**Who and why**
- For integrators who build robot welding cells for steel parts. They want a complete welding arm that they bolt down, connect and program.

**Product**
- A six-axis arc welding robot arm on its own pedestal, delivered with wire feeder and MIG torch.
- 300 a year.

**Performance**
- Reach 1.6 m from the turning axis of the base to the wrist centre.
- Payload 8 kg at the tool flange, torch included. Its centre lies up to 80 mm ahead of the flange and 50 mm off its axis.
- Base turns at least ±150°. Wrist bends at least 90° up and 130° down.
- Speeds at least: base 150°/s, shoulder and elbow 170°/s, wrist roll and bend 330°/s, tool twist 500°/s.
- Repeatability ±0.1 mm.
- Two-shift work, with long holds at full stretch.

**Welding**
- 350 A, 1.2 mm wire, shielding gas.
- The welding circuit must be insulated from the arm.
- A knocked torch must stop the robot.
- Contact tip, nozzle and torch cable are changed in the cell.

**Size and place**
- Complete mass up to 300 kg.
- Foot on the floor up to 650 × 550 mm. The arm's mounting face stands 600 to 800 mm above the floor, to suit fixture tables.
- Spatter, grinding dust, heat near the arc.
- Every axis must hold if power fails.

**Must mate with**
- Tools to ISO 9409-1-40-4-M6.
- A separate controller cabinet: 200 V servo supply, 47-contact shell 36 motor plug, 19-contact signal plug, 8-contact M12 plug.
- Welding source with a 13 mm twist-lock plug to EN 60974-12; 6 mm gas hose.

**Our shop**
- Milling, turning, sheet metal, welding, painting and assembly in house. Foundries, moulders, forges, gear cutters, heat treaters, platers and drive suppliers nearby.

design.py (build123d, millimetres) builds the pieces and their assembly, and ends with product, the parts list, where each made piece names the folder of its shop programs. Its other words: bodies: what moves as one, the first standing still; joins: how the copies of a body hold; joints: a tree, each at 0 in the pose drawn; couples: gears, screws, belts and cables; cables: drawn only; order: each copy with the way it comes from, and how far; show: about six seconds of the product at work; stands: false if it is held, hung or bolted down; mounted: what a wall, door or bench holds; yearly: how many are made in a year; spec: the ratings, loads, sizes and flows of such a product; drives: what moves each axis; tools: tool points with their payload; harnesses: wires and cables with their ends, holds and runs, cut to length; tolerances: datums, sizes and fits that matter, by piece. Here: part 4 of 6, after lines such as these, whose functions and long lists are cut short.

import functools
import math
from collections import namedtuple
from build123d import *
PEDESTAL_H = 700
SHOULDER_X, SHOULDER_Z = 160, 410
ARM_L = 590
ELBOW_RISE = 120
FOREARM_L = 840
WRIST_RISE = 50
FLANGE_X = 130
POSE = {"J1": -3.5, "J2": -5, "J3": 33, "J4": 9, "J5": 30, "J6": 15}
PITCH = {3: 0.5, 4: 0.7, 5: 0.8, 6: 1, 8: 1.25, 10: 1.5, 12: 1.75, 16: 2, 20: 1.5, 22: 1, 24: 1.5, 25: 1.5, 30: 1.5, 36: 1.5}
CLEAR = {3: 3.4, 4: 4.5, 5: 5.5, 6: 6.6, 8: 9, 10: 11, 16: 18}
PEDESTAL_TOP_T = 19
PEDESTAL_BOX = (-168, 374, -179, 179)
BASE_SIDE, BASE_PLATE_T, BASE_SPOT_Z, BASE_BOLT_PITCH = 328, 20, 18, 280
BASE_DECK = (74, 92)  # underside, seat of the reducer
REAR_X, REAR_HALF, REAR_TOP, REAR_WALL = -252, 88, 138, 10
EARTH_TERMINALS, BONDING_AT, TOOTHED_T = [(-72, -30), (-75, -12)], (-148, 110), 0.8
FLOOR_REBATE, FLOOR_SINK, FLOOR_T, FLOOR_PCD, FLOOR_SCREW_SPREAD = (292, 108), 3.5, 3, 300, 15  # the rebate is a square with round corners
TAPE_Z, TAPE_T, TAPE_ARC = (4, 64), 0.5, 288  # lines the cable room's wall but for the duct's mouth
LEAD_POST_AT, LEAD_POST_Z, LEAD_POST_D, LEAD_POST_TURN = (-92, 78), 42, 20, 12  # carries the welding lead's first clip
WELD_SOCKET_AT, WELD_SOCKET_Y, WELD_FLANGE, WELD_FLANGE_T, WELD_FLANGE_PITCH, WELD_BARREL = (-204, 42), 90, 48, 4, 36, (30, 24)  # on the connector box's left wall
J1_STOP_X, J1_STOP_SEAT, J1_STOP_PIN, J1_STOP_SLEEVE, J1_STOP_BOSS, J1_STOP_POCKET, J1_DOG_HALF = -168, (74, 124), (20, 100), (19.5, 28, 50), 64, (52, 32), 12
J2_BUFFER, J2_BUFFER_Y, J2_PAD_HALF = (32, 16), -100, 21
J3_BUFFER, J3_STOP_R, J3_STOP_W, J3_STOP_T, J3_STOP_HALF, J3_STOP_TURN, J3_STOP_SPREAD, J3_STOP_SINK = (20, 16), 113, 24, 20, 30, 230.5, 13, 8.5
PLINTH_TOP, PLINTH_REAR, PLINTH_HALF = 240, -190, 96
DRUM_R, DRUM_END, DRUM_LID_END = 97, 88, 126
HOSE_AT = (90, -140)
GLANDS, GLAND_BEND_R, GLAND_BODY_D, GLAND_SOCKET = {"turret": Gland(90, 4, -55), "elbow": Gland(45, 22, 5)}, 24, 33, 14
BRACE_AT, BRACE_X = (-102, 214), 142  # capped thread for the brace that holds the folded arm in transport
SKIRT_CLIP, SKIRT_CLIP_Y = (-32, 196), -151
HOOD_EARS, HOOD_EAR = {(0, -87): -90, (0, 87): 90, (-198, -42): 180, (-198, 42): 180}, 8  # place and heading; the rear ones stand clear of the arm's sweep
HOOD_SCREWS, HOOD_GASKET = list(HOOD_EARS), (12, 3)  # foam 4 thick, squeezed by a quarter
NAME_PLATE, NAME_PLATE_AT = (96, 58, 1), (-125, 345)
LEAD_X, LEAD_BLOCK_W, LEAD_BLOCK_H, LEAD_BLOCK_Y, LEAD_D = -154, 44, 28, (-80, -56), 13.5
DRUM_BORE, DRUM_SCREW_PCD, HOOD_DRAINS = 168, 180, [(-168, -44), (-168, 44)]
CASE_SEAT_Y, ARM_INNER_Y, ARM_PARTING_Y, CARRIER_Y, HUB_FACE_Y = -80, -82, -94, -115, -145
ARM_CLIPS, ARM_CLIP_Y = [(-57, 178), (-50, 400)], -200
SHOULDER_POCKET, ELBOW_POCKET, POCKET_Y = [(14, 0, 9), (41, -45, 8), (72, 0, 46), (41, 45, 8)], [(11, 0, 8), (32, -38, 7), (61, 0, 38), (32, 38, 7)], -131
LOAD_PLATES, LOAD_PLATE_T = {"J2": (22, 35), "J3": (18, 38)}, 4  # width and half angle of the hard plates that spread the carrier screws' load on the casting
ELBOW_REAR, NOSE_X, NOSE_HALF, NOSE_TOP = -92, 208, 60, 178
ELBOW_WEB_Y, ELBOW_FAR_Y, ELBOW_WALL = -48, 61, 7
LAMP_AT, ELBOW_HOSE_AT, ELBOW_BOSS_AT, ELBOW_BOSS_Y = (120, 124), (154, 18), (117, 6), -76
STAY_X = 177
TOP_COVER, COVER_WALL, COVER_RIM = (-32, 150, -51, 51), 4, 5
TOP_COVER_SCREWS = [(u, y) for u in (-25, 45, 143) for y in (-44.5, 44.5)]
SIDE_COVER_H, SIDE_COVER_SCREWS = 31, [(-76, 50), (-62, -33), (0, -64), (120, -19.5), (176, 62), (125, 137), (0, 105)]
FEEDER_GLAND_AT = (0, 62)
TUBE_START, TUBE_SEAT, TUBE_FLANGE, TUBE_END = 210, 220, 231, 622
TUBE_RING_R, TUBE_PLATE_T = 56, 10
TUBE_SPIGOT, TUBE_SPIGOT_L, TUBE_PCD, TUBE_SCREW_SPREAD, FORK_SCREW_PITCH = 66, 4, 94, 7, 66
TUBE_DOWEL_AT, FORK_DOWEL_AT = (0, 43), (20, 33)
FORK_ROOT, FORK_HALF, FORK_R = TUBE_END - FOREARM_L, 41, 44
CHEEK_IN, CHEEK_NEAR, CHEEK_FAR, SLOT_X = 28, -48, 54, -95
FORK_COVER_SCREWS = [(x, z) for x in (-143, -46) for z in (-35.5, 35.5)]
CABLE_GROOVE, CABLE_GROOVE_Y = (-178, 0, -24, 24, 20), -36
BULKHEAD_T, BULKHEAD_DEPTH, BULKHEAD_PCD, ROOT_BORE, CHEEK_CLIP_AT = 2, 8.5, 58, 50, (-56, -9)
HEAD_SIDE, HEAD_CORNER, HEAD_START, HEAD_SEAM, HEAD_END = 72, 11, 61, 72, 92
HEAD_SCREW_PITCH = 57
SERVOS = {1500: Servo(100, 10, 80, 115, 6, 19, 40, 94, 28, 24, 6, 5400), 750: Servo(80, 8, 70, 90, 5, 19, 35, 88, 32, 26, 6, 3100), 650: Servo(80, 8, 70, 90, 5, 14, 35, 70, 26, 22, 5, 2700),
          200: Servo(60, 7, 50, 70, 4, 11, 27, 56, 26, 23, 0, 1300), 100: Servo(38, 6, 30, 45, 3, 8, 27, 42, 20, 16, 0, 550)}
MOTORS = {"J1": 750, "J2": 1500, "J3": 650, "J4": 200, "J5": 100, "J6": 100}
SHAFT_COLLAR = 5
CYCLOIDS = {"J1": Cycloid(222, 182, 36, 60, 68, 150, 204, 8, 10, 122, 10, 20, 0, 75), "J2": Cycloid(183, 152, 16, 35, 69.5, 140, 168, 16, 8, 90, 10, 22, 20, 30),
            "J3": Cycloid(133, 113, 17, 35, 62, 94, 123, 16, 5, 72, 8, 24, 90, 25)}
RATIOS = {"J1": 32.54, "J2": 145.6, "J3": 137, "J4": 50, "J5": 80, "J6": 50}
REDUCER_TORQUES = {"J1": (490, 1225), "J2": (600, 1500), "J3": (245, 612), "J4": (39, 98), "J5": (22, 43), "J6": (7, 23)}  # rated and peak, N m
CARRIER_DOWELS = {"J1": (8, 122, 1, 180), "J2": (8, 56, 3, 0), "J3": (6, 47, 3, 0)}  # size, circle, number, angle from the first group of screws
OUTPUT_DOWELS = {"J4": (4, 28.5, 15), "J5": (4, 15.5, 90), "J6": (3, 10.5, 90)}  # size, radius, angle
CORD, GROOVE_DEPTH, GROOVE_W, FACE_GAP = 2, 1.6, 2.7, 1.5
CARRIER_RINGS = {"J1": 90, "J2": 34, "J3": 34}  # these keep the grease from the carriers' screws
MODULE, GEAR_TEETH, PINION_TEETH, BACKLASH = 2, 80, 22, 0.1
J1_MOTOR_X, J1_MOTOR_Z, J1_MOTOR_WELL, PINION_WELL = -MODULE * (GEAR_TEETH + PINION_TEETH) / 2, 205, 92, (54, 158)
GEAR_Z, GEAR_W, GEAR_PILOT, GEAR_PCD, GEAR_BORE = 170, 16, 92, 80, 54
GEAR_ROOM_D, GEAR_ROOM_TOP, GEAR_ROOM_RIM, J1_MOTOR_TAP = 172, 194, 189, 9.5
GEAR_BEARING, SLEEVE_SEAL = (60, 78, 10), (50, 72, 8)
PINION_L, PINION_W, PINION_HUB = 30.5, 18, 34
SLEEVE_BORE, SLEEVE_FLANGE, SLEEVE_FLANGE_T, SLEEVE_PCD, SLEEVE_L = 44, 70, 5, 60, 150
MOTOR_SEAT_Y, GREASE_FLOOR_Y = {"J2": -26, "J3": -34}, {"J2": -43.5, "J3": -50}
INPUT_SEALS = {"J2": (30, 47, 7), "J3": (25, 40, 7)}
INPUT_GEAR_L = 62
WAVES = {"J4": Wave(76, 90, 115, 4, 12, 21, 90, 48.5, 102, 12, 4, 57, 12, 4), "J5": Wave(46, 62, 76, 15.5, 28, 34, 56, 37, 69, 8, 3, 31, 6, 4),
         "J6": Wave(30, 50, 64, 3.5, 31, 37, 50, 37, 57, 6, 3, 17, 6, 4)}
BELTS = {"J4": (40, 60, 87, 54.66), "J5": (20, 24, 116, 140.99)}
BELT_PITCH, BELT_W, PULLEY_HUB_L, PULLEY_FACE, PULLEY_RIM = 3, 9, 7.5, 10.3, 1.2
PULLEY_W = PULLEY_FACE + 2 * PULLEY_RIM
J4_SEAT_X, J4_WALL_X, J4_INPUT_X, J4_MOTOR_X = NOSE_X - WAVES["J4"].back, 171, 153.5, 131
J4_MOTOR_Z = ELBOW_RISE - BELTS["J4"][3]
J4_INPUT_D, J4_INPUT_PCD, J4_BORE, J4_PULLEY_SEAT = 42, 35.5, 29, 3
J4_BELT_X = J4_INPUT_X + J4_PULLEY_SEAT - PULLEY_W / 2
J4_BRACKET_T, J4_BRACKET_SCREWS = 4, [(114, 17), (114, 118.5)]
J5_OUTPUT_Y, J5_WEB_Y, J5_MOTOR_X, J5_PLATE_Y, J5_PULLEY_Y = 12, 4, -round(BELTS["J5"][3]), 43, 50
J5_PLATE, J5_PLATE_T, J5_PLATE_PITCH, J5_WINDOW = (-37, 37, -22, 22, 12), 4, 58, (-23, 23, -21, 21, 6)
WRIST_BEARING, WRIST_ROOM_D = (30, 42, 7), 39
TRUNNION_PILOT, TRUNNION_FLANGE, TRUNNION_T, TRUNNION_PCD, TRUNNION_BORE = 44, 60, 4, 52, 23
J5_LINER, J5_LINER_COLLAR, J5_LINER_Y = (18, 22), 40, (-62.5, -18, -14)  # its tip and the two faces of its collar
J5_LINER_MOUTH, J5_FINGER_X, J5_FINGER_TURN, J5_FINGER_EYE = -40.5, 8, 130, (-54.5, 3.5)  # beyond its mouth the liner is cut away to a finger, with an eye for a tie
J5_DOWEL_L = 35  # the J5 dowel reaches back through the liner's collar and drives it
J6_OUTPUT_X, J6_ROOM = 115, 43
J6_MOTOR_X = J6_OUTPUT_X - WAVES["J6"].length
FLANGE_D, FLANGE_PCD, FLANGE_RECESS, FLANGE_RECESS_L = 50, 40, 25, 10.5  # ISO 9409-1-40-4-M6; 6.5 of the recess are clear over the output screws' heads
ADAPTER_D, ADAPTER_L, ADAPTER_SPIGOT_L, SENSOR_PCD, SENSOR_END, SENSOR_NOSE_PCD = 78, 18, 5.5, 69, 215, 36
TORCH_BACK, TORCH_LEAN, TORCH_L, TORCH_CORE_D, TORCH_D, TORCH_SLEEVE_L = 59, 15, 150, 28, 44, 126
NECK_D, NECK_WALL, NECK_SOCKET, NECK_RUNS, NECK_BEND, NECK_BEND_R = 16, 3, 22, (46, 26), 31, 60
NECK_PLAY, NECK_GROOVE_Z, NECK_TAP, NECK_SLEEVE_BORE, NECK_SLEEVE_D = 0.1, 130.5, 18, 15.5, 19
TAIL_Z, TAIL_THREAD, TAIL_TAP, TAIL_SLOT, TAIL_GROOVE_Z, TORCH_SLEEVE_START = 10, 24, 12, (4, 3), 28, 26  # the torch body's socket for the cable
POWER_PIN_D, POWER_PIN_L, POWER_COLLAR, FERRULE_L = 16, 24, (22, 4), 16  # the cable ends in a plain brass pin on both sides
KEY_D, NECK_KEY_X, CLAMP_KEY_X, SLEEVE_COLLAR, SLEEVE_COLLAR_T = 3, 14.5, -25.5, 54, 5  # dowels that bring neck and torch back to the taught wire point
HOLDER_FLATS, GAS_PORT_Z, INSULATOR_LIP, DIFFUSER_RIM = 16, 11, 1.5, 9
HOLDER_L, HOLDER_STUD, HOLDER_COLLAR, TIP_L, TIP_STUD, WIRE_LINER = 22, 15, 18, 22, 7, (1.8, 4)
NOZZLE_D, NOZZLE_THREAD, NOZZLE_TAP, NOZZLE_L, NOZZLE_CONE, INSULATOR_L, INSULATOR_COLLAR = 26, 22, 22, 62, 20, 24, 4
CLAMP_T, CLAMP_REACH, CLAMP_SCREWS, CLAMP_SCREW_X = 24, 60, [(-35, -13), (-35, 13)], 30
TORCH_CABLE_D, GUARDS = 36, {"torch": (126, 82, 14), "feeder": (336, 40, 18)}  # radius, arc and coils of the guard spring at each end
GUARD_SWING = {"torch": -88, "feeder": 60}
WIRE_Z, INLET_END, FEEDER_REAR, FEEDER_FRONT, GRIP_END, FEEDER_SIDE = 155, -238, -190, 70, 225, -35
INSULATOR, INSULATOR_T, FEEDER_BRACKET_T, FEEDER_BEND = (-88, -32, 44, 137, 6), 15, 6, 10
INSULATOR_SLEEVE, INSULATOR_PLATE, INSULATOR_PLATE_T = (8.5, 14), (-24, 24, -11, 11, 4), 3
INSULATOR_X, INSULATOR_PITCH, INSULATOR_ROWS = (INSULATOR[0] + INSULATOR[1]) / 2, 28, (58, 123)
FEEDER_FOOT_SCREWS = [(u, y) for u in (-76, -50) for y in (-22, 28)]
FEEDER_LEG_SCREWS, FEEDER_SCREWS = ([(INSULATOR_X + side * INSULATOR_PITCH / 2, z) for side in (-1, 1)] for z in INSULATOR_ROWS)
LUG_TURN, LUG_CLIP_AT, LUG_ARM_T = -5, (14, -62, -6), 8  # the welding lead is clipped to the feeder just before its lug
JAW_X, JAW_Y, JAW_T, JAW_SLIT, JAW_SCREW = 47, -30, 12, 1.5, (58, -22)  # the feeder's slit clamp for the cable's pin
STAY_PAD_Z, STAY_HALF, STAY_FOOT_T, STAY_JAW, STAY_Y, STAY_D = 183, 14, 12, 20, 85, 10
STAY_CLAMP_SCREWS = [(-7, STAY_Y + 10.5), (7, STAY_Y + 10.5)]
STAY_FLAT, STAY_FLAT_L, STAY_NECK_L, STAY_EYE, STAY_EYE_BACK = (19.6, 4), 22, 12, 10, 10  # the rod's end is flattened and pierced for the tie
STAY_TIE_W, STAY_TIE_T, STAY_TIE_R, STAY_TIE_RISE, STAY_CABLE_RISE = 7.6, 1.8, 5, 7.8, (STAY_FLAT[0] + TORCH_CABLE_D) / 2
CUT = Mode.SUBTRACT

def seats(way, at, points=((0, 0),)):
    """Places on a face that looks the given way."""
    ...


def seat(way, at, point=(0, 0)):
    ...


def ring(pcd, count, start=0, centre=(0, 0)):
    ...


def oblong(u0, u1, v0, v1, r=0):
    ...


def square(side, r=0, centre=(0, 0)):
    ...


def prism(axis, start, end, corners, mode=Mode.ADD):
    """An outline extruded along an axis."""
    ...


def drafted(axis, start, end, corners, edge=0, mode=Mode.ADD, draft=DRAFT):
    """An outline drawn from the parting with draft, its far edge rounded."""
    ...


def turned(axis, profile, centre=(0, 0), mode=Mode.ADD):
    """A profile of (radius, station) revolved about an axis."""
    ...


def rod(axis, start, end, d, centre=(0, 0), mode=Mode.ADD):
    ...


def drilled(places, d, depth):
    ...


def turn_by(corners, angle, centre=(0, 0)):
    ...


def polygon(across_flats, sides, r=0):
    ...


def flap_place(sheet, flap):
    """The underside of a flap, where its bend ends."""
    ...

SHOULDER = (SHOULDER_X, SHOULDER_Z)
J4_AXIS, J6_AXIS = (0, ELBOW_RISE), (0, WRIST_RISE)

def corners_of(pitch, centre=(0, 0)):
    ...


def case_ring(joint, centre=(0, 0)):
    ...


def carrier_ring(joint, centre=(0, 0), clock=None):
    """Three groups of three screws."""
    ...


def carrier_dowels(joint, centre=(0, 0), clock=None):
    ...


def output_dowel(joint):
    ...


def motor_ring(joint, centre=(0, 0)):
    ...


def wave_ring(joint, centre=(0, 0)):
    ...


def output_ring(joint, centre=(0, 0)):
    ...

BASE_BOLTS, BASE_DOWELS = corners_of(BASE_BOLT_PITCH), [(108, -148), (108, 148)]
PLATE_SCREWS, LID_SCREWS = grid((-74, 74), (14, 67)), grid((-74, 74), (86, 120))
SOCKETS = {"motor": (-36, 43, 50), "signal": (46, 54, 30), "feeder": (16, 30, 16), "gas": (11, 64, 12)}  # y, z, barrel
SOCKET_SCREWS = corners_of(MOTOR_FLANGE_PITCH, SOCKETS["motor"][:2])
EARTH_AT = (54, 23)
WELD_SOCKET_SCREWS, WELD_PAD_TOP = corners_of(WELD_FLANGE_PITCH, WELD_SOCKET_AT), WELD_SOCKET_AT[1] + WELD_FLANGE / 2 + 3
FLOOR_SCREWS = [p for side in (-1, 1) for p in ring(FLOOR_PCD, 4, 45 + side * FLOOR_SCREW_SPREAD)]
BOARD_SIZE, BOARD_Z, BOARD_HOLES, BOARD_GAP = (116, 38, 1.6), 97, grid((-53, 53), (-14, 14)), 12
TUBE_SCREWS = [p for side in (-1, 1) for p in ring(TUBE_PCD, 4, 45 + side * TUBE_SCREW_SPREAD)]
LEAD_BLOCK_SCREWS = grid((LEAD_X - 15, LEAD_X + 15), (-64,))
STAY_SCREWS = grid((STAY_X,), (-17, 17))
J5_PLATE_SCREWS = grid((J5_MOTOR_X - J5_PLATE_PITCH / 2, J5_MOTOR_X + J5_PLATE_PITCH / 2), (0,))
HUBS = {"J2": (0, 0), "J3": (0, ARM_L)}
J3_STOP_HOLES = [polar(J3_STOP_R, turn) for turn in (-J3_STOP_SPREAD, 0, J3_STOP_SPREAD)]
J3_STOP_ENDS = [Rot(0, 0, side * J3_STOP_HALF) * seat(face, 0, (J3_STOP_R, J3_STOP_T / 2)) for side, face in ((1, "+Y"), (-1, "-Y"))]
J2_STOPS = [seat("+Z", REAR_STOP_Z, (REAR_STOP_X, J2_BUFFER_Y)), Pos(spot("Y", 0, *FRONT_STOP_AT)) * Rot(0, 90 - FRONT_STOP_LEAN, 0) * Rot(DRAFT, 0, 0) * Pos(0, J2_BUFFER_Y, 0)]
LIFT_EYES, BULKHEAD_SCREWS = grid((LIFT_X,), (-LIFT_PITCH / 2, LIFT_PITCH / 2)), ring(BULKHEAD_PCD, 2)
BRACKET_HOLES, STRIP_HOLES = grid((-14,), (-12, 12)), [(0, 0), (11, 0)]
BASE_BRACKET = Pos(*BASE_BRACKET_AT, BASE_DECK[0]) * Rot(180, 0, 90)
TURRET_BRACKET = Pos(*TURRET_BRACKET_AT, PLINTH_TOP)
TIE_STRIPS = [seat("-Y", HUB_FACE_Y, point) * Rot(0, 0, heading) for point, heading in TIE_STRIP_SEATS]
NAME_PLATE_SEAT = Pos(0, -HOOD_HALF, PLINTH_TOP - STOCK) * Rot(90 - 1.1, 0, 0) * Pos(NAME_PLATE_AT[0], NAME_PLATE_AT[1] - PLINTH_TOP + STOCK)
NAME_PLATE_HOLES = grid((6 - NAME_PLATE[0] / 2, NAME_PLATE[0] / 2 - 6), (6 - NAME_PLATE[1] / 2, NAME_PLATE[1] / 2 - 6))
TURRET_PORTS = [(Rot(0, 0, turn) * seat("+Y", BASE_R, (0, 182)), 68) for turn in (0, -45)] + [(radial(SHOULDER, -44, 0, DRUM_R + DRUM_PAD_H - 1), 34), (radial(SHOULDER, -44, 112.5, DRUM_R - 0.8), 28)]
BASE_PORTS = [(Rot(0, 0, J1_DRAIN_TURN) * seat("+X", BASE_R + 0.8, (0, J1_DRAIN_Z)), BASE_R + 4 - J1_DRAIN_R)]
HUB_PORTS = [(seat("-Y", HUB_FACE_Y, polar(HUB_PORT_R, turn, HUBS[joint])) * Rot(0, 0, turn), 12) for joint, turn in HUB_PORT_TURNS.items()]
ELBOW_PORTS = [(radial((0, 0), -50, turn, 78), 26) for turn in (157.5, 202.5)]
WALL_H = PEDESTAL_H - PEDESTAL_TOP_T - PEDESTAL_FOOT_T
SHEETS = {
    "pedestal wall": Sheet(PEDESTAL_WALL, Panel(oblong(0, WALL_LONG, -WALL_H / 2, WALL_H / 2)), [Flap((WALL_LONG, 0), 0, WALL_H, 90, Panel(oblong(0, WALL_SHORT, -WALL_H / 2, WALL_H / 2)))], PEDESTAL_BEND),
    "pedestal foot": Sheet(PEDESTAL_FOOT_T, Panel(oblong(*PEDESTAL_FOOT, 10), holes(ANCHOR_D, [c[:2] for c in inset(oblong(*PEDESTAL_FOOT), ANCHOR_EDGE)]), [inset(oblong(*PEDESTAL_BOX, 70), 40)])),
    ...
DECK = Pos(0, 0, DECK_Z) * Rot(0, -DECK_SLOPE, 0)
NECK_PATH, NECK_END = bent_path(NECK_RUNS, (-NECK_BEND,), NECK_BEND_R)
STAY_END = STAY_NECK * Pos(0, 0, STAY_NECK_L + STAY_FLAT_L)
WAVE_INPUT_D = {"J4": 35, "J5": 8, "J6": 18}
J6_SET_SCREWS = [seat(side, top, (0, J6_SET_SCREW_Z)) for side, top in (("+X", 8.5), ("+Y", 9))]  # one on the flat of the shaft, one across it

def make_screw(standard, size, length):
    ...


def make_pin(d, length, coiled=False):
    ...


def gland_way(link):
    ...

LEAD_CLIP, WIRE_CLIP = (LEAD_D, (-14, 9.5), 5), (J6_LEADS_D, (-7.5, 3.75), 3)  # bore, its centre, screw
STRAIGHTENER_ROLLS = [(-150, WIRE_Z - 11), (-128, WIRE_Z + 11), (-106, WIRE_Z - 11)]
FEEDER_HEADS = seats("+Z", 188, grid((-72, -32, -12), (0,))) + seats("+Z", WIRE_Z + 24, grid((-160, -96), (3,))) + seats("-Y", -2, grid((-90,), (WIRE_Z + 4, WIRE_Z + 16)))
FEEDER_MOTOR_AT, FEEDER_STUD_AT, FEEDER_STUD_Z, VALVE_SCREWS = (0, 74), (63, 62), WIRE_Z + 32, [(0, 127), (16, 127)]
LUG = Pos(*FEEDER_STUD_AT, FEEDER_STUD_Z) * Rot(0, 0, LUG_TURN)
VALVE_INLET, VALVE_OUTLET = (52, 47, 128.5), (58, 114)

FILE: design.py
def make_feeder_frame():
    x, y, z = (LUG * Pos(*LUG_CLIP_AT)).position
    with BuildPart() as frame:
        prism("Y", -8, 24, oblong(-84, 44, 112, 188, 6))
        prism("Y", FEEDER_SIDE, -8, oblong(-84, 44, 112, 134, 4))
        prism("Y", 4, 40, [(-36, 50, 30), (30, 50, 30), (36, 125, 4), (-40, 125, 4)])
        prism("Y", -2, 8, oblong(-170, -80, WIRE_Z - 24, WIRE_Z + 24, 5))
        for roll in STRAIGHTENER_ROLLS:
            turned("Y", [(0, -2), (10, -2), (10, -13, 1), (4, -13), (4, -17), (0, -17)], roll)
        turned("Z", [(0, WIRE_Z + 20), (3, WIRE_Z + 20), (3, WIRE_Z + 40), (10, WIRE_Z + 40), (10, WIRE_Z + 47, 1), (0, WIRE_Z + 47)], (-128, 3))
        prism("X", 40, FEEDER_FRONT, square(32, 3, (0, WIRE_Z)))
        prism("Z", WIRE_Z, z, oblong(44, FEEDER_FRONT, -9, 13))
        prism("Z", z - LUG_ARM_T, z, oblong(48, x + 8, y - 8, FEEDER_STUD_AT[1], 4))
        prism("Z", FEEDER_STUD_Z - 22, FEEDER_STUD_Z, square(22, 4, FEEDER_STUD_AT))
        drilled([Pos(x, y, z)], 5, LUG_ARM_T)
        rod("Z", 186, 210, 7, (26, 8))
        add([place * make_screw(CAP, 5, 5) for place in FEEDER_HEADS])
        rod("X", FEEDER_REAR, -165, 18, (0, WIRE_Z))
        drilled(seats("-X", FEEDER_REAR, [(0, WIRE_Z)]), 12, 13)
        prism("X", JAW_X, FEEDER_FRONT, oblong(JAW_Y, 0, WIRE_Z - JAW_T, WIRE_Z + JAW_T, 3))
        drilled(seats("+X", FEEDER_FRONT, [(0, WIRE_Z)]), POWER_PIN_D, POWER_PIN_L + 1)
        prism("X", JAW_X, FEEDER_FRONT, oblong(JAW_Y, 0, WIRE_Z - JAW_SLIT / 2, WIRE_Z + JAW_SLIT / 2), CUT)
        prism("X", JAW_X - JAW_SLIT, JAW_X, oblong(JAW_Y, POWER_PIN_D / 2 + 1, WIRE_Z - 17, WIRE_Z + JAW_SLIT / 2), CUT)
        drilled([seat("+Z", WIRE_Z + JAW_T, JAW_SCREW)], 6, 2 * JAW_T)
        drilled([seat("+Z", WIRE_Z + JAW_T, JAW_SCREW)], CLEAR[6], JAW_T)
        drilled(seats("+Z", FEEDER_STUD_Z, [FEEDER_STUD_AT]), 8, 20)
        drilled(seats("-Y", FEEDER_SIDE, FEEDER_SCREWS), 8, 20)
        drilled(seats("+X", 44, VALVE_SCREWS), 4, 9)
    return frame.part


def make_feeder_door():
    with BuildPart() as door:
        drafted("Y", -8, -33, oblong(-80, 40, 135, 186, 6), 3)
        drafted("Y", -8, -31, oblong(-78, 38, 137, 184, 4), mode=CUT)
    return door.part


def make_feeder_motor():
    with BuildPart() as motor:
        turned("Y", [(0, 4), (27, 4), (27, -34, 3), (20, -34), (20, -46, 4), (0, -46)], FEEDER_MOTOR_AT)
        prism("X", -34, -20, oblong(-20, 2, 62, 86, 3))
    return motor.part


def make_feeder_knob():
    with BuildPart() as knob:
        prism("Z", 210, 232, turn_by(polygon(24, 8, 3), 0, (26, 8)))
    return knob.part


def make_feeder_inlet():
    with BuildPart() as inlet:
        turned("X", [(2, FEEDER_REAR + 12), (6, FEEDER_REAR + 12), (6, FEEDER_REAR), (9, FEEDER_REAR), (9, -205), (13, -205, 2), (13, -228, 2), (7, -228), (7, INLET_END), (2, INLET_END)], (0, WIRE_Z))
    return inlet.part


def make_gas_valve():
    with BuildPart() as valve:
        prism("X", 44, 68, oblong(-6, 22, 104, 134, 3))
        rod("Z", 92, 104, 11, (56, 8))
        rod("Y", 22, 34, 11, VALVE_OUTLET)
        rod("Y", 22, VALVE_INLET[1] + 6, 10, VALVE_INLET[::2])
        rod("X", VALVE_INLET[0] - 14, VALVE_INLET[0], 9, VALVE_INLET[1:])
        drilled(seats("+X", 68, VALVE_SCREWS), CLEAR[4], 24)
    return valve.part



BASE = Pos(0, 0, PEDESTAL_H)
TURRET = BASE * Rot(0, 0, POSE["J1"])
ARM = TURRET * Pos(SHOULDER_X, 0, SHOULDER_Z) * Rot(0, POSE["J2"], 0)
ELBOW = ARM * Pos(0, 0, ARM_L) * Rot(0, POSE["J3"], 0)
FOREARM = ELBOW * Pos(0, 0, ELBOW_RISE) * Rot(POSE["J4"], 0, 0)
FORK = FOREARM * Pos(FOREARM_L, 0, 0)
WRIST = FORK * Rot(0, POSE["J5"], 0)
TOOL = WRIST * Pos(0, 0, WRIST_RISE) * Rot(POSE["J6"], 0, 0)


def at(frame, *point):
    return [round(v, 3) for v in (frame * Pos(*(point or (0, 0, 0)))).position]


def way(frame, *vector):
    return [round(v, 6) for v in ((frame * Pos(*(vector or (0, 0, 1)))).position - frame.position).normalized()]


def on(frame, places):
    return [frame * place for place in places]


# ---------------------------------------------------------------- places of the pieces

WALL_Z = -PEDESTAL_TOP_T - WALL_H / 2
WALLS = on(BASE, [seat("+Y", PEDESTAL_BOX[2], (PEDESTAL_BOX[0], WALL_Z)), seat("-Y", PEDESTAL_BOX[3], (PEDESTAL_BOX[1], WALL_Z)) * Rot(0, 0, 180)])
FLIP = Rot(180, 0, 0)
PLATE_T = SHEETS["connector plate"].thickness
PLATE = BASE * seat("+X", REAR_X - PLATE_T)
SOCKET = {name: PLATE * Pos(y, z) for name, (y, z, _) in SOCKETS.items()}
WELD_SOCKET = BASE * seat("+Y", WELD_SOCKET_Y, WELD_SOCKET_AT)
WELD_TERMINAL, FLOOR = WELD_SOCKET * seat("-Z", -WELD_BARREL[1]), BASE * Pos(0, 0, FLOOR_SINK - FLOOR_T)
BOARD = PLATE * Pos(0, BOARD_Z, PLATE_T + BOARD_GAP)

# For each axis: the reducer's fixed part, its output, and the motor, with z along its shaft
CASE = {"J1": TURRET * Pos(0, 0, BASE_DECK[1]), "J2": TURRET * seat("+Y", CARRIER_Y, SHOULDER), "J3": ELBOW * seat("+Y", CARRIER_Y),
        "J4": ELBOW * seat("-X", NOSE_X, J4_AXIS), "J5": FORK * seat("+Y", J5_OUTPUT_Y), "J6": WRIST * seat("-X", J6_OUTPUT_X, J6_AXIS)}
OUTPUT = {"J1": BASE * Pos(0, 0, BASE_DECK[1]), "J2": ARM * seat("+Y", CARRIER_Y) * Rot(0, 0, -CYCLOIDS["J2"].clock), "J3": ARM * seat("+Y", CARRIER_Y, (0, ARM_L)) * Rot(0, 0, -CYCLOIDS["J3"].clock),
          "J4": FOREARM * seat("-X", NOSE_X), "J5": WRIST * seat("+Y", J5_OUTPUT_Y), "J6": TOOL * seat("-X", J6_OUTPUT_X)}
MOTOR = {"J1": TURRET * seat("-Z", J1_MOTOR_Z, (J1_MOTOR_X, 0)), "J2": TURRET * seat("-Y", MOTOR_SEAT_Y["J2"], SHOULDER) * Rot(0, 0, -90), "J3": ELBOW * seat("-Y", MOTOR_SEAT_Y["J3"]) * Rot(0, 0, 90),
         "J4": ELBOW * seat("+X", J4_MOTOR_X, (0, J4_MOTOR_Z)), "J5": FORK * seat("+Y", J5_PLATE_Y, (J5_MOTOR_X, 0)), "J6": WRIST * seat("+X", J6_MOTOR_X, J6_AXIS)}
O_RING = {joint: CASE[joint] * Pos(0, 0, unit.seat + 2 + GROOVE_W / 2) for joint, unit in CYCLOIDS.items()}
INPUT_SEAL = {joint: MOTOR[joint] * Pos(0, 0, MOTOR_SEAT_Y[joint] - GREASE_FLOOR_Y[joint] - size[2]) for joint, size in INPUT_SEALS.items()}

GEAR = TURRET * Pos(0, 0, GEAR_Z) * Rot(0, 0, 180 / GEAR_TEETH)
PINION = MOTOR["J1"] * Pos(0, 0, SHAFT_COLLAR + PINION_L) * FLIP
GEAR_RACE = TURRET * Pos(0, 0, GEAR_ROOM_TOP)
DRUM_LID = TURRET * seat("+Y", DRUM_END, SHOULDER)
J1_STOP, J3_STOP = BASE * Pos(J1_STOP_X, 0, J1_STOP_SEAT[1]), ARM * seat("+Y", ARM_INNER_Y, HUBS["J3"]) * Rot(0, 0, -J3_STOP_TURN)
J2_BUFFERS, J3_BUFFERS, BRACE_CAP = on(TURRET, J2_STOPS), on(J3_STOP, J3_STOP_ENDS), TURRET * seat("+X", BRACE_X, BRACE_AT)
LOAD_PLATE = {joint: [OUTPUT[joint] * Rot(0, 0, turn) * seat("-Z", POCKET_Y - CARRIER_Y) for turn in (0, 120, 240)] for joint in HUBS}
GREASE_PLUGS = [frame * port for frame, ports in ((TURRET, TURRET_PORTS), (ELBOW, ELBOW_PORTS), (ARM, HUB_PORTS), (BASE, BASE_PORTS)) for port, _ in ports]
GREASE_NIPPLE = GREASE_PLUGS.pop(2)
EARTHS, BONDING = on(BASE, seats("-Z", BASE_DECK[0], EARTH_TERMINALS)) + [PLATE * Pos(*EARTH_AT, PLATE_T)], BASE * Pos(*BONDING_AT, BASE_SPOT_Z)
HOSE_GLANDS = {link: place * Rot(0, 0, GLANDS[link].heading) for link, place in zip(GLANDS, (TURRET * seat("+Z", PLINTH_TOP + 2, HOSE_AT), ELBOW * seat("-Y", ELBOW_WEB_Y, ELBOW_HOSE_AT)))}
CONDUIT_ENDS = {link: place * gland_way(link)[1] * Pos(0, 0, GLAND_SOCKET / 2) for link, place in HOSE_GLANDS.items()}
CLIPS = [TURRET * seat("-Y", SKIRT_CLIP_Y, SKIRT_CLIP) * Rot(0, 0, -90)] + [ARM * seat("-Y", ARM_CLIP_Y, point) * Rot(0, 0, lean) for point, lean in zip(ARM_CLIPS, (4, 14))]

FEEDER = ELBOW * DECK
CLIPS += [FEEDER * LUG * Pos(*LUG_CLIP_AT), BASE * seat("-Z", LEAD_POST_Z, LEAD_POST_AT) * Rot(0, 0, -90 - LEAD_POST_TURN)]
FEEDER_GLAND, LAMP = ELBOW * seat("-X", ELBOW_REAR, FEEDER_GLAND_AT), ELBOW * seat("-Y", 3 - NOSE_HALF, LAMP_AT)
INSULATOR_SLEEVES = on(FEEDER, seats("-Y", FEEDER_SIDE, FEEDER_LEG_SCREWS + FEEDER_SCREWS))
INSULATOR_PLATES = on(FEEDER, [seat("+Y", FEEDER_SIDE, (INSULATOR_X, INSULATOR_ROWS[0])), seat("-Y", FEEDER_SIDE - INSULATOR_T, (INSULATOR_X, INSULATOR_ROWS[1]))])
FEEDER_GUARD = FEEDER * seat("-X", GRIP_END, (0, WIRE_Z)) * Rot(0, 0, GUARD_SWING["feeder"])
STAY = ELBOW * seat("+X", STAY_X - STAY_HALF, (STAY_Y, STAY_PAD_Z + STAY_JAW / 2)) * Rot(0, 0, 90)
STAY_TIE, STAY_CABLE = (STAY * STAY_END * Pos(rise, 0, -STAY_EYE_BACK) for rise in (STAY_TIE_RISE, STAY_CABLE_RISE))

J5_BELT_Y = J5_PULLEY_Y + PULLEY_HUB_L + PULLEY_W / 2
J4_PULLEYS = on(ELBOW, seats("+X", J4_BELT_X, [(0, J4_MOTOR_Z), J4_AXIS]))
J5_PULLEYS = on(FORK, seats("+Y", J5_BELT_Y, [(J5_MOTOR_X, 0), (0, 0)]))
J4_DISC = FOREARM * seat("+X", NOSE_X)
BULKHEAD, CHEEK_CLIP = FORK * seat("+X", FORK_ROOT + BULKHEAD_DEPTH - BULKHEAD_T), FORK * seat("-Y", CABLE_GROOVE_Y, CHEEK_CLIP_AT) * Rot(0, 0, -90)
FORK_COVERS = on(FORK, [seat("-Y", CHEEK_NEAR), seat("+Y", CHEEK_FAR)])
J5_FINGER = WRIST * Rot(0, -J5_FINGER_TURN, 0) * seat("+Y", 0)

FLANGE = TOOL * seat("+X", FLANGE_X)
SENSOR = FLANGE * Pos(0, 0, ADAPTER_L)
TORCH_BRACKET = TOOL * seat("+X", SENSOR_END) * Rot(0, 0, 90)
TORCH_CLAMP = TORCH_BRACKET * flap_place(SHEETS["torch bracket"], SHEETS["torch bracket"].flaps[0]) * Pos(CLAMP_REACH, 0, -CLAMP_T)
TORCH = TORCH_CLAMP * Pos(0, 0, -TORCH_BACK)
TORCH_GUARD = TORCH * Rot(0, 0, GUARD_SWING["torch"])
TORCH_NECK = TORCH * Pos(0, 0, TORCH_L - NECK_SOCKET)
TORCH_HEAD = TORCH_NECK * NECK_END * Pos(0, 0, INSULATOR_LIP)


# ---------------------------------------------------------------- screws and pins

# Screws of reducers and links are class 12.9. All screws but those of the covers and the earth terminals are set in thread locker, and plugs in thread sealant; covers are bedded in sealing compound
CAP, BUTTON, SUNK, HEXAGON, GRUB = "ISO4762", "ISO7380", "ISO10642", "ISO4017", "ISO4026"
Screws = namedtuple("Screws", "body standard size length places")

def motor_screws(joint, body, length):
    servo = SERVOS[MOTORS[joint]]
    return Screws(body, CAP, servo.screw, length, on(MOTOR[joint], seats("-Z", -servo.flange, motor_ring(joint))))


def case_screws(joint, body, length):
    return Screws(body, CAP, CYCLOIDS[joint].screw, length, on(CASE[joint], seats("-Z", CYCLOIDS[joint].top, case_ring(joint))))


def carrier_screws(joint, body, grip=CARRIER_Y - POCKET_Y + LOAD_PLATE_T):
    return Screws(body, CAP, CYCLOIDS[joint].carrier_screw, 35, on(OUTPUT[joint], seats("-Z", -grip, carrier_ring(joint, clock=0))))


def output_screws(joint, body, grip, length):
    return Screws(body, CAP, WAVES[joint].output_screw, length, on(OUTPUT[joint], seats("-Z", -grip, output_ring(joint))))


def set_screw(pulley, shaft):
    return [pulley * seat("+X", shaft / 2 + 4.5, (0, -(PULLEY_W + PULLEY_HUB_L) / 2))]


SCREWS = {
    "Base bolt": Screws("base", HEXAGON, 16, 40, on(BASE, seats("+Z", BASE_SPOT_Z + 3, BASE_BOLTS))),
    "Connector plate screw": Screws("base", CAP, 5, 10, on(PLATE, seats("-Z", 0, PLATE_SCREWS))),
    "Battery lid screw": Screws("base", CAP, 5, 10, on(PLATE, seats("-Z", 0, LID_SCREWS))),
    "Motor socket screw": Screws("base", CAP, 4, 8, on(PLATE, seats("-Z", -3, SOCKET_SCREWS))),
    "Welding socket screw": Screws("base", CAP, 4, 12, on(BASE, seats("+Y", WELD_SOCKET_Y + WELD_FLANGE_T, WELD_SOCKET_SCREWS))),
    "Welding socket bolt": Screws("base", HEXAGON, 10, 20, [WELD_TERMINAL * Pos(0, 0, 2.5)]),  # a ring spanner reaches it through the connector plate's window
    "Base clip screw": Screws("base", CAP, 5, 10, [CLIPS[4] * Pos(0, 0, 1.6)]),
    "Floor screw": Screws("base", SUNK, 4, 10, on(FLOOR, seats("-Z", 0, FLOOR_SCREWS))),
    "Earth screw": Screws("base", CAP, 5, 16, on(PLATE, seats("-Z", 0, [EARTH_AT]))),
    "Earth terminal screw": Screws("base", CAP, 5, 8, [place * Pos(0, 0, TOOTHED_T) for place in EARTHS[:2]]),
    "Bonding bolt": Screws("base", HEXAGON, 8, 16, [BONDING * Pos(0, 0, TOOTHED_T)]),  # takes the cell's 35 mm2 bond, which bears a welding fault
    "Standoff screw": Screws("base", BUTTON, 3, 8, on(BOARD, seats("-Z", -BOARD_GAP - PLATE_T, BOARD_HOLES))),
    "Board screw": Screws("base", BUTTON, 3, 6, on(BOARD, seats("+Z", BOARD_SIZE[2], BOARD_HOLES))),
    "Base bracket screw": Screws("base", CAP, 5, 10, on(BASE * BASE_BRACKET, seats("+Z", 2, BRACKET_HOLES))),
    "Sleeve screw": Screws("base", CAP, 4, 12, on(BASE, seats("-Z", BASE_DECK[0] - SLEEVE_FLANGE_T, ring(SLEEVE_PCD, 4, 45)))),
    "J1 carrier screw": carrier_screws("J1", "base", BASE_DECK[1] - BASE_DECK[0]),
    "J1 case screw": case_screws("J1", "turret", 40),
    "Centre gear screw": Screws("J1 gear", CAP, 5, 20, on(GEAR, seats("+Z", GEAR_W, ring(GEAR_PCD, 6)))),
    "Pinion screw": Screws("J1 rotor", CAP, 6, 12, on(PINION, seats("-Z", -2))),
    "J1 motor screw": motor_screws("J1", "turret", 16),
    "Turret bracket screw": Screws("turret", CAP, 5, 10, on(TURRET * TURRET_BRACKET, seats("+Z", 2, BRACKET_HOLES))),
    "Lead block screw": Screws("turret", CAP, 5, 35, on(TURRET, seats("+Z", PLINTH_TOP + LEAD_BLOCK_H, LEAD_BLOCK_SCREWS))),
    "Hood screw": Screws("turret", CAP, 5, 16, on(TURRET, seats("+Z", PLINTH_TOP + HOOD_EAR, HOOD_SCREWS))),
    "Name plate screw": Screws("turret", BUTTON, 3, 5, on(TURRET * NAME_PLATE_SEAT, seats("+Z", NAME_PLATE[2], NAME_PLATE_HOLES))),
    "Turret clip screw": Screws("turret", CAP, 5, 10, [CLIPS[0] * Pos(0, 0, 1.6)]),
    "J2 case screw": case_screws("J2", "turret", 30),
    "J2 input gear screw": Screws("J2 rotor", CAP, 6, 40, [MOTOR["J2"] * Pos(0, 0, SHAFT_COLLAR + INPUT_GEAR_L)]),
    "J2 motor screw": motor_screws("J2", "turret", 20),
    "Drum lid screw": Screws("turret", BUTTON, 4, 12, on(DRUM_LID, seats("+Z", COVER_RIM, ring(DRUM_SCREW_PCD, 6)))),
    "J2 carrier screw": carrier_screws("J2", "lower arm"),
    "J3 carrier screw": carrier_screws("J3", "lower arm"),
    "J3 stop screw": Screws("lower arm", CAP, 8, 25, on(J3_STOP, seats("+Z", J3_STOP_T - J3_STOP_SINK, J3_STOP_HOLES))),
    "Tie strip screw": Screws("lower arm", BUTTON, 4, 10, [place for strip in TIE_STRIPS for place in on(ARM * strip, seats("+Z", 2, STRIP_HOLES))]),
    "Arm clip screw": Screws("lower arm", CAP, 5, 10, [clip * Pos(0, 0, 1.6) for clip in CLIPS[1:3]]),
    "J3 case screw": case_screws("J3", "elbow", 30),
    "J3 input gear screw": Screws("J3 rotor", CAP, 5, 45, [MOTOR["J3"] * Pos(0, 0, SHAFT_COLLAR + INPUT_GEAR_L)]),
    "J3 motor screw": motor_screws("J3", "elbow", 16),
    "J4 case screw": Screws("elbow", CAP, WAVES["J4"].screw, 20, on(CASE["J4"], seats("-Z", WAVES["J4"].front, wave_ring("J4")))),
    "J4 pulley screw": Screws("J4 input", CAP, 3, 14, on(J4_PULLEYS[1], seats("-Z", -PULLEY_W / 2, ring(J4_INPUT_PCD, 6)))),
    "J4 set screw": Screws("J4 rotor", GRUB, 4, 5, set_screw(J4_PULLEYS[0], SERVOS[200].shaft)),
    "J4 motor screw": motor_screws("J4", "elbow", 12),
    "J4 bracket screw": Screws("elbow", CAP, 4, 10, on(ELBOW, seats("+Y", ELBOW_FAR_Y + J4_BRACKET_T, J4_BRACKET_SCREWS))),
    "Top cover screw": Screws("elbow", BUTTON, 4, 12, on(FEEDER, seats("+Z", COVER_RIM, TOP_COVER_SCREWS))),
    "Side cover screw": Screws("elbow", BUTTON, 4, 12, on(ELBOW, seats("+Y", ELBOW_FAR_Y + COVER_RIM, SIDE_COVER_SCREWS))),
    "Feeder foot screw": Screws("elbow", CAP, 6, 16, on(FEEDER, seats("+Z", FEEDER_BRACKET_T, FEEDER_FOOT_SCREWS))),
    "Insulator screw": Screws("elbow", CAP, 8, 35, on(FEEDER, seats("-Y", FEEDER_SIDE - INSULATOR_T - FEEDER_BRACKET_T, FEEDER_LEG_SCREWS))),
    "Feeder screw": Screws("elbow", CAP, 8, 35, on(FEEDER, seats("-Y", FEEDER_SIDE - INSULATOR_T - INSULATOR_PLATE_T, FEEDER_SCREWS))),
    "Welding lead bolt": Screws("elbow", HEXAGON, 8, 20, [FEEDER * LUG * Pos(0, 0, 2)]),  # it, the socket's bolt, the earth nut and the terminal screws stand a lug's thickness higher
    "Feeder clip screw": Screws("elbow", CAP, 5, 10, [CLIPS[3] * Pos(0, 0, 1.6)]),
    "Valve screw": Screws("elbow", CAP, 4, 30, on(FEEDER, seats("+X", 68, VALVE_SCREWS))),
    "Power pin screw": Screws("elbow", CAP, 6, 25, [FEEDER * seat("+Z", WIRE_Z + JAW_T, JAW_SCREW)]),
    "Stay clamp screw": Screws("elbow", CAP, 5, 20, on(ELBOW * Pos(STAY_X, 0, STAY_PAD_Z), seats("+Z", STAY_JAW, STAY_CLAMP_SCREWS))),
    "Stay screw": Screws("elbow", CAP, 6, 20, on(ELBOW, seats("+Z", STAY_PAD_Z + STAY_FOOT_T, STAY_SCREWS))),
    "J4 output screw": output_screws("J4", "forearm", TUBE_SEAT - NOSE_X, 20),
    "Tube screw": Screws("forearm", CAP, 5, 20, on(FOREARM, seats("+X", TUBE_FLANGE, TUBE_SCREWS))),
    "Fork screw": Screws("forearm", CAP, 6, 20, on(FOREARM, seats("-X", TUBE_END - TUBE_PLATE_T, corners_of(FORK_SCREW_PITCH)))),
    "Bulkhead screw": Screws("forearm", BUTTON, 3, 8, on(BULKHEAD, seats("-Z", 0, BULKHEAD_SCREWS))),
    "J5 case screw": Screws("forearm", CAP, WAVES["J5"].screw, 16, on(CASE["J5"], seats("+Z", WAVES["J5"].back, wave_ring("J5")))),
    "J5 motor screw": motor_screws("J5", "forearm", 10),
    "J5 plate screw": Screws("forearm", CAP, 4, 12, on(FORK, seats("+Y", J5_PLATE_Y + J5_PLATE_T, J5_PLATE_SCREWS))),
    "J5 motor set screw": Screws("J5 rotor", GRUB, 4, 5, set_screw(J5_PULLEYS[0], SERVOS[100].shaft)),
    "J5 input set screw": Screws("J5 input", GRUB, 4, 5, set_screw(J5_PULLEYS[1], WAVE_INPUT_D["J5"])),
    "Trunnion screw": Screws("forearm", BUTTON, 3, 10, on(FORK, seats("-Y", CABLE_GROOVE_Y - TRUNNION_T, ring(TRUNNION_PCD, 4, 45)))),
    "Cheek clip screw": Screws("forearm", BUTTON, 3, 5, [CHEEK_CLIP * Pos(0, 0, 1.6)]),
    "Fork cover screw": Screws("forearm", CAP, 4, 12, [place for lid in FORK_COVERS for place in on(lid, seats("+Z", COVER_RIM, FORK_COVER_SCREWS))]),
    "J5 output screw": output_screws("J5", "wrist", J5_OUTPUT_Y - J5_WEB_Y, 16),
    "J6 case screw": Screws("wrist", CAP, WAVES["J6"].screw, 12, on(CASE["J6"], seats("+Z", WAVES["J6"].back, wave_ring("J6")))),
    "J6 motor screw": motor_screws("J6", "wrist", 12),
    "J6 set screw": Screws("J6 rotor", GRUB, 4, 5, on(CASE["J6"], J6_SET_SCREWS)),
    "Wrist head screw": Screws("wrist", CAP, 4, 20, on(WRIST, seats("+X", HEAD_END - 6, corners_of(HEAD_SCREW_PITCH, J6_AXIS)))),
    "J6 output screw": output_screws("J6", "flange", FLANGE_X - FLANGE_RECESS_L - J6_OUTPUT_X, 12),
    "Adapter screw": Screws("flange", CAP, 6, 20, on(FLANGE, seats("+Z", ADAPTER_L - 8, ring(FLANGE_PCD, 4, 45)))),
    "Sensor screw": Screws("flange", CAP, 4, 12, on(SENSOR, seats("+Z", 5, ring(SENSOR_PCD, 4, 45)))),
    "Torch bracket screw": Screws("flange", CAP, 5, 12, on(TORCH_BRACKET, seats("+Z", 5, ring(SENSOR_NOSE_PCD, 4, 45)))),
    "Clamp foot screw": Screws("flange", CAP, 6, 20, on(TORCH_CLAMP, seats("+Z", CLAMP_T + 5, CLAMP_SCREWS))),
    "Clamp screw": Screws("flange", CAP, 6, 25, on(TORCH_CLAMP, seats("-Y", -13, [(CLAMP_SCREW_X, CLAMP_T / 2)]))),
}

# Each pin is pressed into its host, and clocks the piece that lies on it
Pins = namedtuple("Pins", "body host d length places")
PINS = {
    "Base dowel": Pins("base", "Pedestal top", 10, 24, on(BASE, seats("+Z", -14, BASE_DOWELS))),
    "J1 stop pin": Pins("base", "Base", *J1_STOP_PIN, [BASE * Pos(J1_STOP_X, 0, J1_STOP_SEAT[0])]),
    **{f"{joint} dowel": Pins(body, host, CARRIER_DOWELS[joint][0], length, on(OUTPUT[joint], seats("+Z", 10 - length, carrier_dowels(joint, clock=0))))
       for joint, body, host, length in (("J1", "base", "Base", 20), ("J2", "lower arm", "Lower arm", 30), ("J3", "lower arm", "Lower arm", 30))},
    "J4 dowel": Pins("forearm", "J4 output disc", OUTPUT_DOWELS["J4"][0], 16, on(J4_DISC, seats("+Z", -6, output_dowel("J4")))),
    "Tube dowel": Pins("forearm", "J4 output disc", 5, 12, [FOREARM * seat("+X", TUBE_SEAT - 6, TUBE_DOWEL_AT)]),
    "Fork dowel": Pins("forearm", "Fork", 5, 12, [FORK * seat("-X", FORK_ROOT + 6, FORK_DOWEL_AT)]),
    "J5 dowel": Pins("wrist", "Wrist body", OUTPUT_DOWELS["J5"][0], J5_DOWEL_L, on(WRIST, seats("+Y", J5_LINER_Y[1], output_dowel("J5")))),
    "J6 dowel": Pins("flange", "Tool flange", OUTPUT_DOWELS["J6"][0], 10, on(TOOL, seats("+X", FLANGE_X - FLANGE_RECESS_L - 10, output_dowel("J6")))),
    "Flange dowel": Pins("flange", "Tool flange", 6, 16, [FLANGE * Pos(0, FLANGE_PCD / 2, -8)]),
    "Clamp dowel": Pins("flange", "Torch clamp", KEY_D, 10, [TORCH_CLAMP * seat("-Z", 6, (CLAMP_KEY_X, 0))]),
    "Neck dowel": Pins("flange", "Torch body", KEY_D, 10, [TORCH * Pos(NECK_KEY_X, 0, TORCH_L - 6)]),
}
SPRING_PINS = {f"{joint} dowel": PINS[f"{joint} dowel"] for joint in MOTORS}
FASTENERS = {**SCREWS, **PINS}


def fitted(name):
    _, *size, places = SCREWS[name]
    return [place * make_screw(*size) for place in places]


def pinned(name):
    *_, d, length, places = PINS[name]
    return [place * make_pin(d, length, name in SPRING_PINS) for place in places]


# ---------------------------------------------------------------- parts list and order of assembly

CREAM, GREY, BLACK = "#e4d8ae paint", "#47433d paint", "#161616 paint"
A356, AL6061, S235, DC01 = "aluminium A356", "aluminium 6061-T6", "mild steel S235", "steel DC01"
MADE = {
    "Pedestal foot": (S235, BLACK), "Pedestal wall": (S235, BLACK), "Pedestal top": (S235, "#6e5c3e paint"), "Base": ("cast iron", GREY), "Cable sleeve": ("steel C45", "blackened steel"),
    "Harness bracket": (DC01, "zinc steel"), "Connector plate": (DC01, GREY), "Battery lid": (DC01, GREY), "Battery board": ("FR4", "green"), "Centre gear": ("case-hardening steel 16MnCr5", "ground steel"),
    "Pinion": ("case-hardening steel 16MnCr5", "ground steel"), "Turret": ("ductile iron", GREY), "Turret hood": (A356, GREY), "Name plate": ("aluminium 5052-H32", "#2c2a28 paint"),
    "Lead block": ("acetal (POM)", "black plastic"), "Drum lid": (A356, GREY), "Lower arm": (A356, CREAM), "Tie strip": ("spring steel", CREAM), "Elbow housing": (A356, CREAM),
    "Elbow top cover": (A356, CREAM), "Elbow side cover": (A356, CREAM), "J4 motor bracket": (S235, "zinc steel"), "J4 output disc": ("steel C45", "blackened steel"), "J4 liner": ("acetal (POM)", "white plastic"), "Forearm tube": (A356, CREAM),
    "Fork": (A356, CREAM), "Fork cover": (A356, CREAM), "Fork bulkhead": (DC01, "zinc steel"), "J5 motor plate": (S235, "zinc steel"), "Trunnion": ("steel C45", "blackened steel"), "Wrist body": (A356, CREAM), "Wrist head": (AL6061, CREAM),
    "Tool flange": ("steel C45", "blackened steel"), "Sensor adapter": (AL6061, "anodised aluminium"), "Torch bracket": (S235, "zinc steel"), "Torch clamp": (AL6061, "anodised aluminium"),
    "Torch body": ("brass C360", "brass"), "Torch sleeve": ("phenolic laminate", "black plastic"), "Torch neck": ("copper", "copper"), "Tip holder": ("brass C360", "brass"),
    "Neck cone": ("brass C360", "brass"), "Neck nut": ("brass C360", "brass"), "Nut grip": ("phenolic laminate", "black plastic"),
    "Gas nozzle": ("copper", "copper"), "Feeder bracket": ("structural steel S355", CREAM), "Feeder insulator": ("acetal (POM)", "#3556b0 plastic"),
    "Stay foot": (AL6061, "black anodised aluminium"), "Stay rod": ("spring steel", "zinc steel"), "J1 liner": ("acetal (POM)", "white plastic"), "J3 stop block": (AL6061, CREAM),
    "J2 load plate": ("wear steel 450 HB", "zinc steel"), "J3 load plate": ("wear steel 450 HB", "zinc steel"),
    "Base floor": ("acetal (POM)", "black plastic"), "J5 liner": ("acetal (POM)", "white plastic"), "Insulator plate": (S235, "zinc steel"),
}


def threads(places, size, depth, male=False, pitch=None):
    return [{"male": male, "d": size, "pitch": pitch or PITCH[size], "from": at(place), "to": at(place, 0, 0, -depth)} for place in places]


def stud(size, length, pitch=None):
    return threads([Location()], size, length, True, pitch)


def bought(name, material, finish, grams, cut=None, **more):
    return {"bought": name, "material": material, "finish": finish, "grams": round(grams, 1), **({"threads": cut} if cut else {}), **more}


def o_ring(inner, compound="NBR"):
    return bought(f"O-ring {inner} x {CORD}, {compound}", f"rubber {compound}", "black rubber", (inner + CORD) / 80)


def servo_pieces(joint):
    watts = MOTORS[joint]
    s, name = SERVOS[watts], f"{joint} AC servo motor 200 V {watts} W with shaft seal, 24 V spring brake and absolute encoder"
    return {f"{joint} stator": bought(name, "steel", "black paint", 0.55 * s.grams),
            f"{joint} rotor": bought(name, "steel", "bright steel", 0.22 * s.grams, s.key and threads(seats("+Z", s.shaft_l), s.key, 14)),
            f"{joint} brake": bought(name, "steel", "grey steel", 0.19 * s.grams), f"{joint} encoder": bought(name, "PBT", "black plastic", 0.04 * s.grams)}


def cycloid_pieces(joint, case, carrier, gear):
    unit, seal = CYCLOIDS[joint], INPUT_SEALS.get(joint, SLEEVE_SEAL)
    name = f"cycloidal reducer with main bearings and their seal, {RATIOS[joint]} to 1, {REDUCER_TORQUES[joint][0]} N m"
    return {f"{joint} reducer case": bought(name, "alloy steel", "grey steel", case),
            f"{joint} reducer carrier": bought(name, "bearing steel", "bright steel", carrier, threads(seats("-Z", 0, carrier_ring(joint, clock=0)), unit.carrier_screw, 19)),
            f"{joint} reducer input": bought(name, "alloy steel", "ground steel", gear, joint == "J1" and threads(seats("+Z", 0, ring(GEAR_PCD, 6)), 5, 8)),
            f"{joint} O-ring": o_ring(unit.body - 2 * CORD),
            f"{joint} shaft seal": bought("rotary shaft seal {} x {} x {}, type A, nbr".format(*seal), "rubber", "black rubber", seal[1] ** 2 / 140)}


def wave_pieces(joint, kind, case, output, generator):
    unit, name = WAVES[joint], f"strain wave reducer with lip-sealed crossed rollers, {kind}, {RATIOS[joint]} to 1, {REDUCER_TORQUES[joint][0]} N m"
    hub = {"J4": threads(seats("+Z", NOSE_X - J4_INPUT_X, ring(J4_INPUT_PCD, 6)), 3, 5.2), "J6": threads(J6_SET_SCREWS, 4, 4.5)}
    return {f"{joint} reducer case": bought(name, "alloy steel", "grey steel", case, joint == "J6" and threads(seats("+Z", unit.length, motor_ring(joint)), 3, 7)),
            f"{joint} reducer output": bought(name, "bearing steel", "bright steel", output, threads(seats("-Z", 0, output_ring(joint)), unit.output_screw, 9)),
            f"{joint} reducer input": bought(name, "alloy steel", "bright steel", generator, hub.get(joint))}


def bearing_pieces(name, size, grams):
    return {f"{name} {race} ring": bought("thin section ball bearing {} x {} x {}, radial, sealed both sides (2RS)".format(*size), "bearing steel", "ground steel", grams / 2) for race in ("inner", "outer")}


def pulley_piece(kind, teeth, shaft, grams):
    hole = shaft != J4_BORE and threads(set_screw(Location(), shaft), 4, 4.5)
    return bought(f"{kind} toothed pulley 3M, {teeth} teeth, {BELT_W} mm belt, bore {shaft}", "aluminium", "anodised aluminium", grams, hole)


def belt_piece(joint):
    teeth = BELTS[joint][2]
    return bought(f"timing belt round-tooth 3 mm, {BELT_W} wide, endless, {BELT_PITCH * teeth} long, {teeth} teeth", "rubber", "black rubber", 0.06 * teeth, flexible=True)


def lock_nut(size, grams, pitch=1.5):
    return bought(f"lock nut M{size}x{pitch}", "brass", "nickel", grams, threads([FLIP], size, 5, pitch=pitch))


WIRE_FEEDER, INLET_THREAD = "feeder unit for welding robots: gear motor 24 V 65 W with tacho, drive rolls and straightener", seats("-X", FEEDER_REAR, [(0, WIRE_Z)])
PILOT_LAMP = "LED pilot lamp 22 mm, amber, 24 V 0.5 W"
TORCH_END, FEEDER_END = (f"{side} end of the 350 A coaxial torch cable, with power pin, liner and bend guard" for side in GUARDS)
BOUGHT = {
    **{name: piece for joint in MOTORS for name, piece in servo_pieces(joint).items()},
    **cycloid_pieces("J1", 6700, 7200, 700), **cycloid_pieces("J2", 2700, 6200, 240), **cycloid_pieces("J3", 1500, 2300, 180),
    **wave_pieces("J4", "hollow unit 25", 1450, 450, 200), **wave_pieces("J5", "unit 17", 380, 250, 60),
    **wave_pieces("J6", "high-torque gear set 14 in a slim housing made to order", 390, 70, 50),
    **bearing_pieces("Gear bearing", GEAR_BEARING, 104), **bearing_pieces("Wrist bearing", WRIST_BEARING, 25),
    "J4 motor pulley": pulley_piece("flanged", BELTS["J4"][0], SERVOS[200].shaft, 40), "J4 input pulley": pulley_piece("plain", BELTS["J4"][1], J4_BORE, 52),
    "J5 motor pulley": pulley_piece("flanged", BELTS["J5"][0], SERVOS[100].shaft, 11), "J5 input pulley": pulley_piece("plain", BELTS["J5"][1], WAVE_INPUT_D["J5"], 14),
    "Base O-ring": o_ring(CARRIER_RINGS["J1"]), "Hub O-ring": o_ring(CARRIER_RINGS["J2"]), "Sleeve O-ring": o_ring(SLEEVE_SEAL[0] - 2 * CORD),
    "J1 motor O-ring": o_ring(SERVOS[750].pilot - 2 * CORD), "Neck O-ring": o_ring(NECK_D, "FKM"),
    "J4 belt": belt_piece("J4"), "J5 belt": belt_piece("J5"),
    "Base washer": {"bought": "ISO7089 M16"}, "Lug washer": bought("conical spring washer 8.4 x 18 x 2, pressed flat", "spring steel", "zinc steel", 3),
    "Earth washer": bought("toothed contact washer 5.3 x 10", "spring steel", "zinc steel", 0.3), "Bonding washer": bought("toothed contact washer 8.4 x 15", "spring steel", "zinc steel", 0.7),
    "Earth nut": {"bought": "ISO4032 M5"}, "Insulator nut": {"bought": "ISO4032 M8"},
    "Insulator sleeve": bought("compression limiter {} x {} x {}, solid wall".format(*INSULATOR_SLEEVE, INSULATOR_T), "steel", "zinc steel", 11.5),
    "Pinion washer": bought("shaft end washer 6.4 x 25 x 2", "steel", "blackened steel", 7),
    "Standoff": bought("hexagon standoff M3 x 12, female-female, 5.5 across flats, brass", "brass", "brass", 2, threads([FLIP], 3, BOARD_GAP)),
    "Motor socket": bought("heavy-duty circular box receptacle, shell 36, insert 36-7: 47 contacts, seven of 23 A and forty of 13 A, 500 V", "aluminium", "nickel", 150),
    "Signal socket": bought("circular panel socket M30, 19 crimp contacts, 60 V 5 A", "aluminium", "nickel", 55, stud(30, 14)),
    "Feeder socket": bought("M12 panel socket, 8 contacts, screened, mounting thread M16", "brass", "nickel", 20, stud(16, 14, 1.5)),
    "Welding socket": bought("insulated welding panel socket 50-70 mm2, 350 A, four-hole flange, M10 terminal", "brass", "black plastic", 150, threads(seats("-Z", -WELD_BARREL[1]), 10, 20)),
    "Welding socket washer": bought("conical spring washer 10.5 x 23 x 2.5, pressed flat", "spring steel", "zinc steel", 6),
    "Slide tape": bought(f"self-adhesive slide tape {TAPE_Z[1] - TAPE_Z[0]} x {TAPE_T}, polyamide", "PA6", "white plastic", 24, flexible=True),
    "Gas union": bought("bulkhead push-in union for 6 mm hose", "brass", "nickel", 22, stud(12, 14, 1)),
    "Socket nut": lock_nut(30, 17), "Feeder socket nut": lock_nut(16, 5), "Gas union nut": lock_nut(12, 6, 1),
    "J1 stop sleeve": bought("polyurethane bush {} x {} x {}, 90 Shore A".format(*J1_STOP_SLEEVE), "polyurethane rubber", "black rubber", 9),
    "Dust ring": bought("oiled felt strip 5 x 6, closed to a ring", "felt", "grey felt", 10), "Hood gasket": bought("flame-retardant foam tape 12 x 4", "silicone foam", "black rubber", 6),
    "Brace cap": bought("protective screw cap 26 x 8, stud M8", "PA6", "black plastic", 5, stud(8, 12)),
    **{name: bought("stop buffer {} x {}, stud M8".format(*size), "polyurethane on steel", "black rubber", grams, stud(8, 12)) for name, size, grams in (("J2 buffer", J2_BUFFER, 32), ("J3 buffer", J3_BUFFER, 15))},
    "Grease plug": bought("screw plug DIN906 M10x1, hexagon socket 5", "steel", "zinc steel", 4, stud(10, 8, 1)),
    "Grease nipple": bought("grease nipple DIN71412 A M10x1", "steel", "zinc steel", 7, stud(10, 5.5, 1)),
    **{name: bought(f"swivel conduit elbow {GLANDS[link].angle} degrees, M25x1.5, with cable grip", "PA6", "black plastic", 30, stud(25, 7)) for name, link in (("Conduit gland", "turret"), ("Elbow gland", "elbow"))},
    "Feeder gland": bought("conduit gland M20x1.5 with cable grip", "PA6", "black plastic", 11, stud(20, 7)),
    "Bulkhead gland": bought("cable gland M16x1.5 for 5 to 8 mm", "PA6", "black plastic", 7, stud(16, 7, 1.5)), "Bulkhead nut": lock_nut(16, 5),
    "Stay tie": bought("nylon tie, 7.6 wide and 200 long, 540 N, through the stay's eye and round the cable", "PA6", "#b8ac80 plastic", 3),
    "Cheek clip": bought(f"nylon cable clip for {WIRE_CLIP[0]} mm, M3", "PA6", "white plastic", 0.5),
    "Lead clip": bought(f"cushioned cable clip for {LEAD_D} mm, M5", "zinc steel", "zinc steel", 8),
    "Lamp bezel": bought(PILOT_LAMP, "PA6", "#3a3a30 plastic", 14, stud(22, 22)), "Lamp lens": bought(PILOT_LAMP, "PC", "#ffd21e plastic", 4), "Lamp nut": lock_nut(22, 10, 1),
    "Shock sensor": bought("torch shock sensor, sprung to give at 12 N m, with 24 V break contact", "aluminium", "#8d939c paint", 620, threads(seats("+Z", SENSOR_END - FLANGE_X - ADAPTER_L, ring(SENSOR_NOSE_PCD, 4, 45)), 5, 9)),
    "Contact tip": bought("contact tip M6 for 1.2 mm wire", "copper", "copper", 10, stud(6, TIP_STUD)), "Gas diffuser": bought("ceramic gas diffuser for a 350 A torch", "ceramic", "white plastic", 6),
    "Nozzle insulator": bought("nozzle insulator for a 350 A torch, mica between two brass sleeves, 500 C", "brass and mica", "grey steel", 26,
                               threads([Pos(0, 0, INSULATOR_L)], NOZZLE_THREAD, INSULATOR_L - INSULATOR_COLLAR - 2, True)),

    "Neck sleeve": bought(f"insulating sleeve {NECK_SLEEVE_BORE} x {NECK_SLEEVE_D}, silicone on glass braid", "silicone", "black rubber", 6), "Wire liner": bought(TORCH_END, "spring steel", "bright steel", 16, flexible=True),
    "Torch cable end": bought(TORCH_END, "copper in a jacket", "#34322e rubber", 330), "Torch cable guard": bought(TORCH_END, "steel", "zinc steel", 290),
    "Union nut": bought(TORCH_END, "brass in an insulating cap", "black plastic", 85, threads([Pos(0, 0, TAIL_Z + TAIL_TAP - 1)], TAIL_THREAD, TAIL_TAP)), "Cable O-ring": o_ring(POWER_PIN_D, "FKM"),
    "Feeder cable grip": bought(FEEDER_END, "PA6 on brass", "black plastic", 380),
    "Feeder cable end": bought(FEEDER_END, "copper in a jacket", "#4a4030 rubber", 400), "Feeder cable guard": bought(FEEDER_END, "steel", "#4a4030 paint", 370),
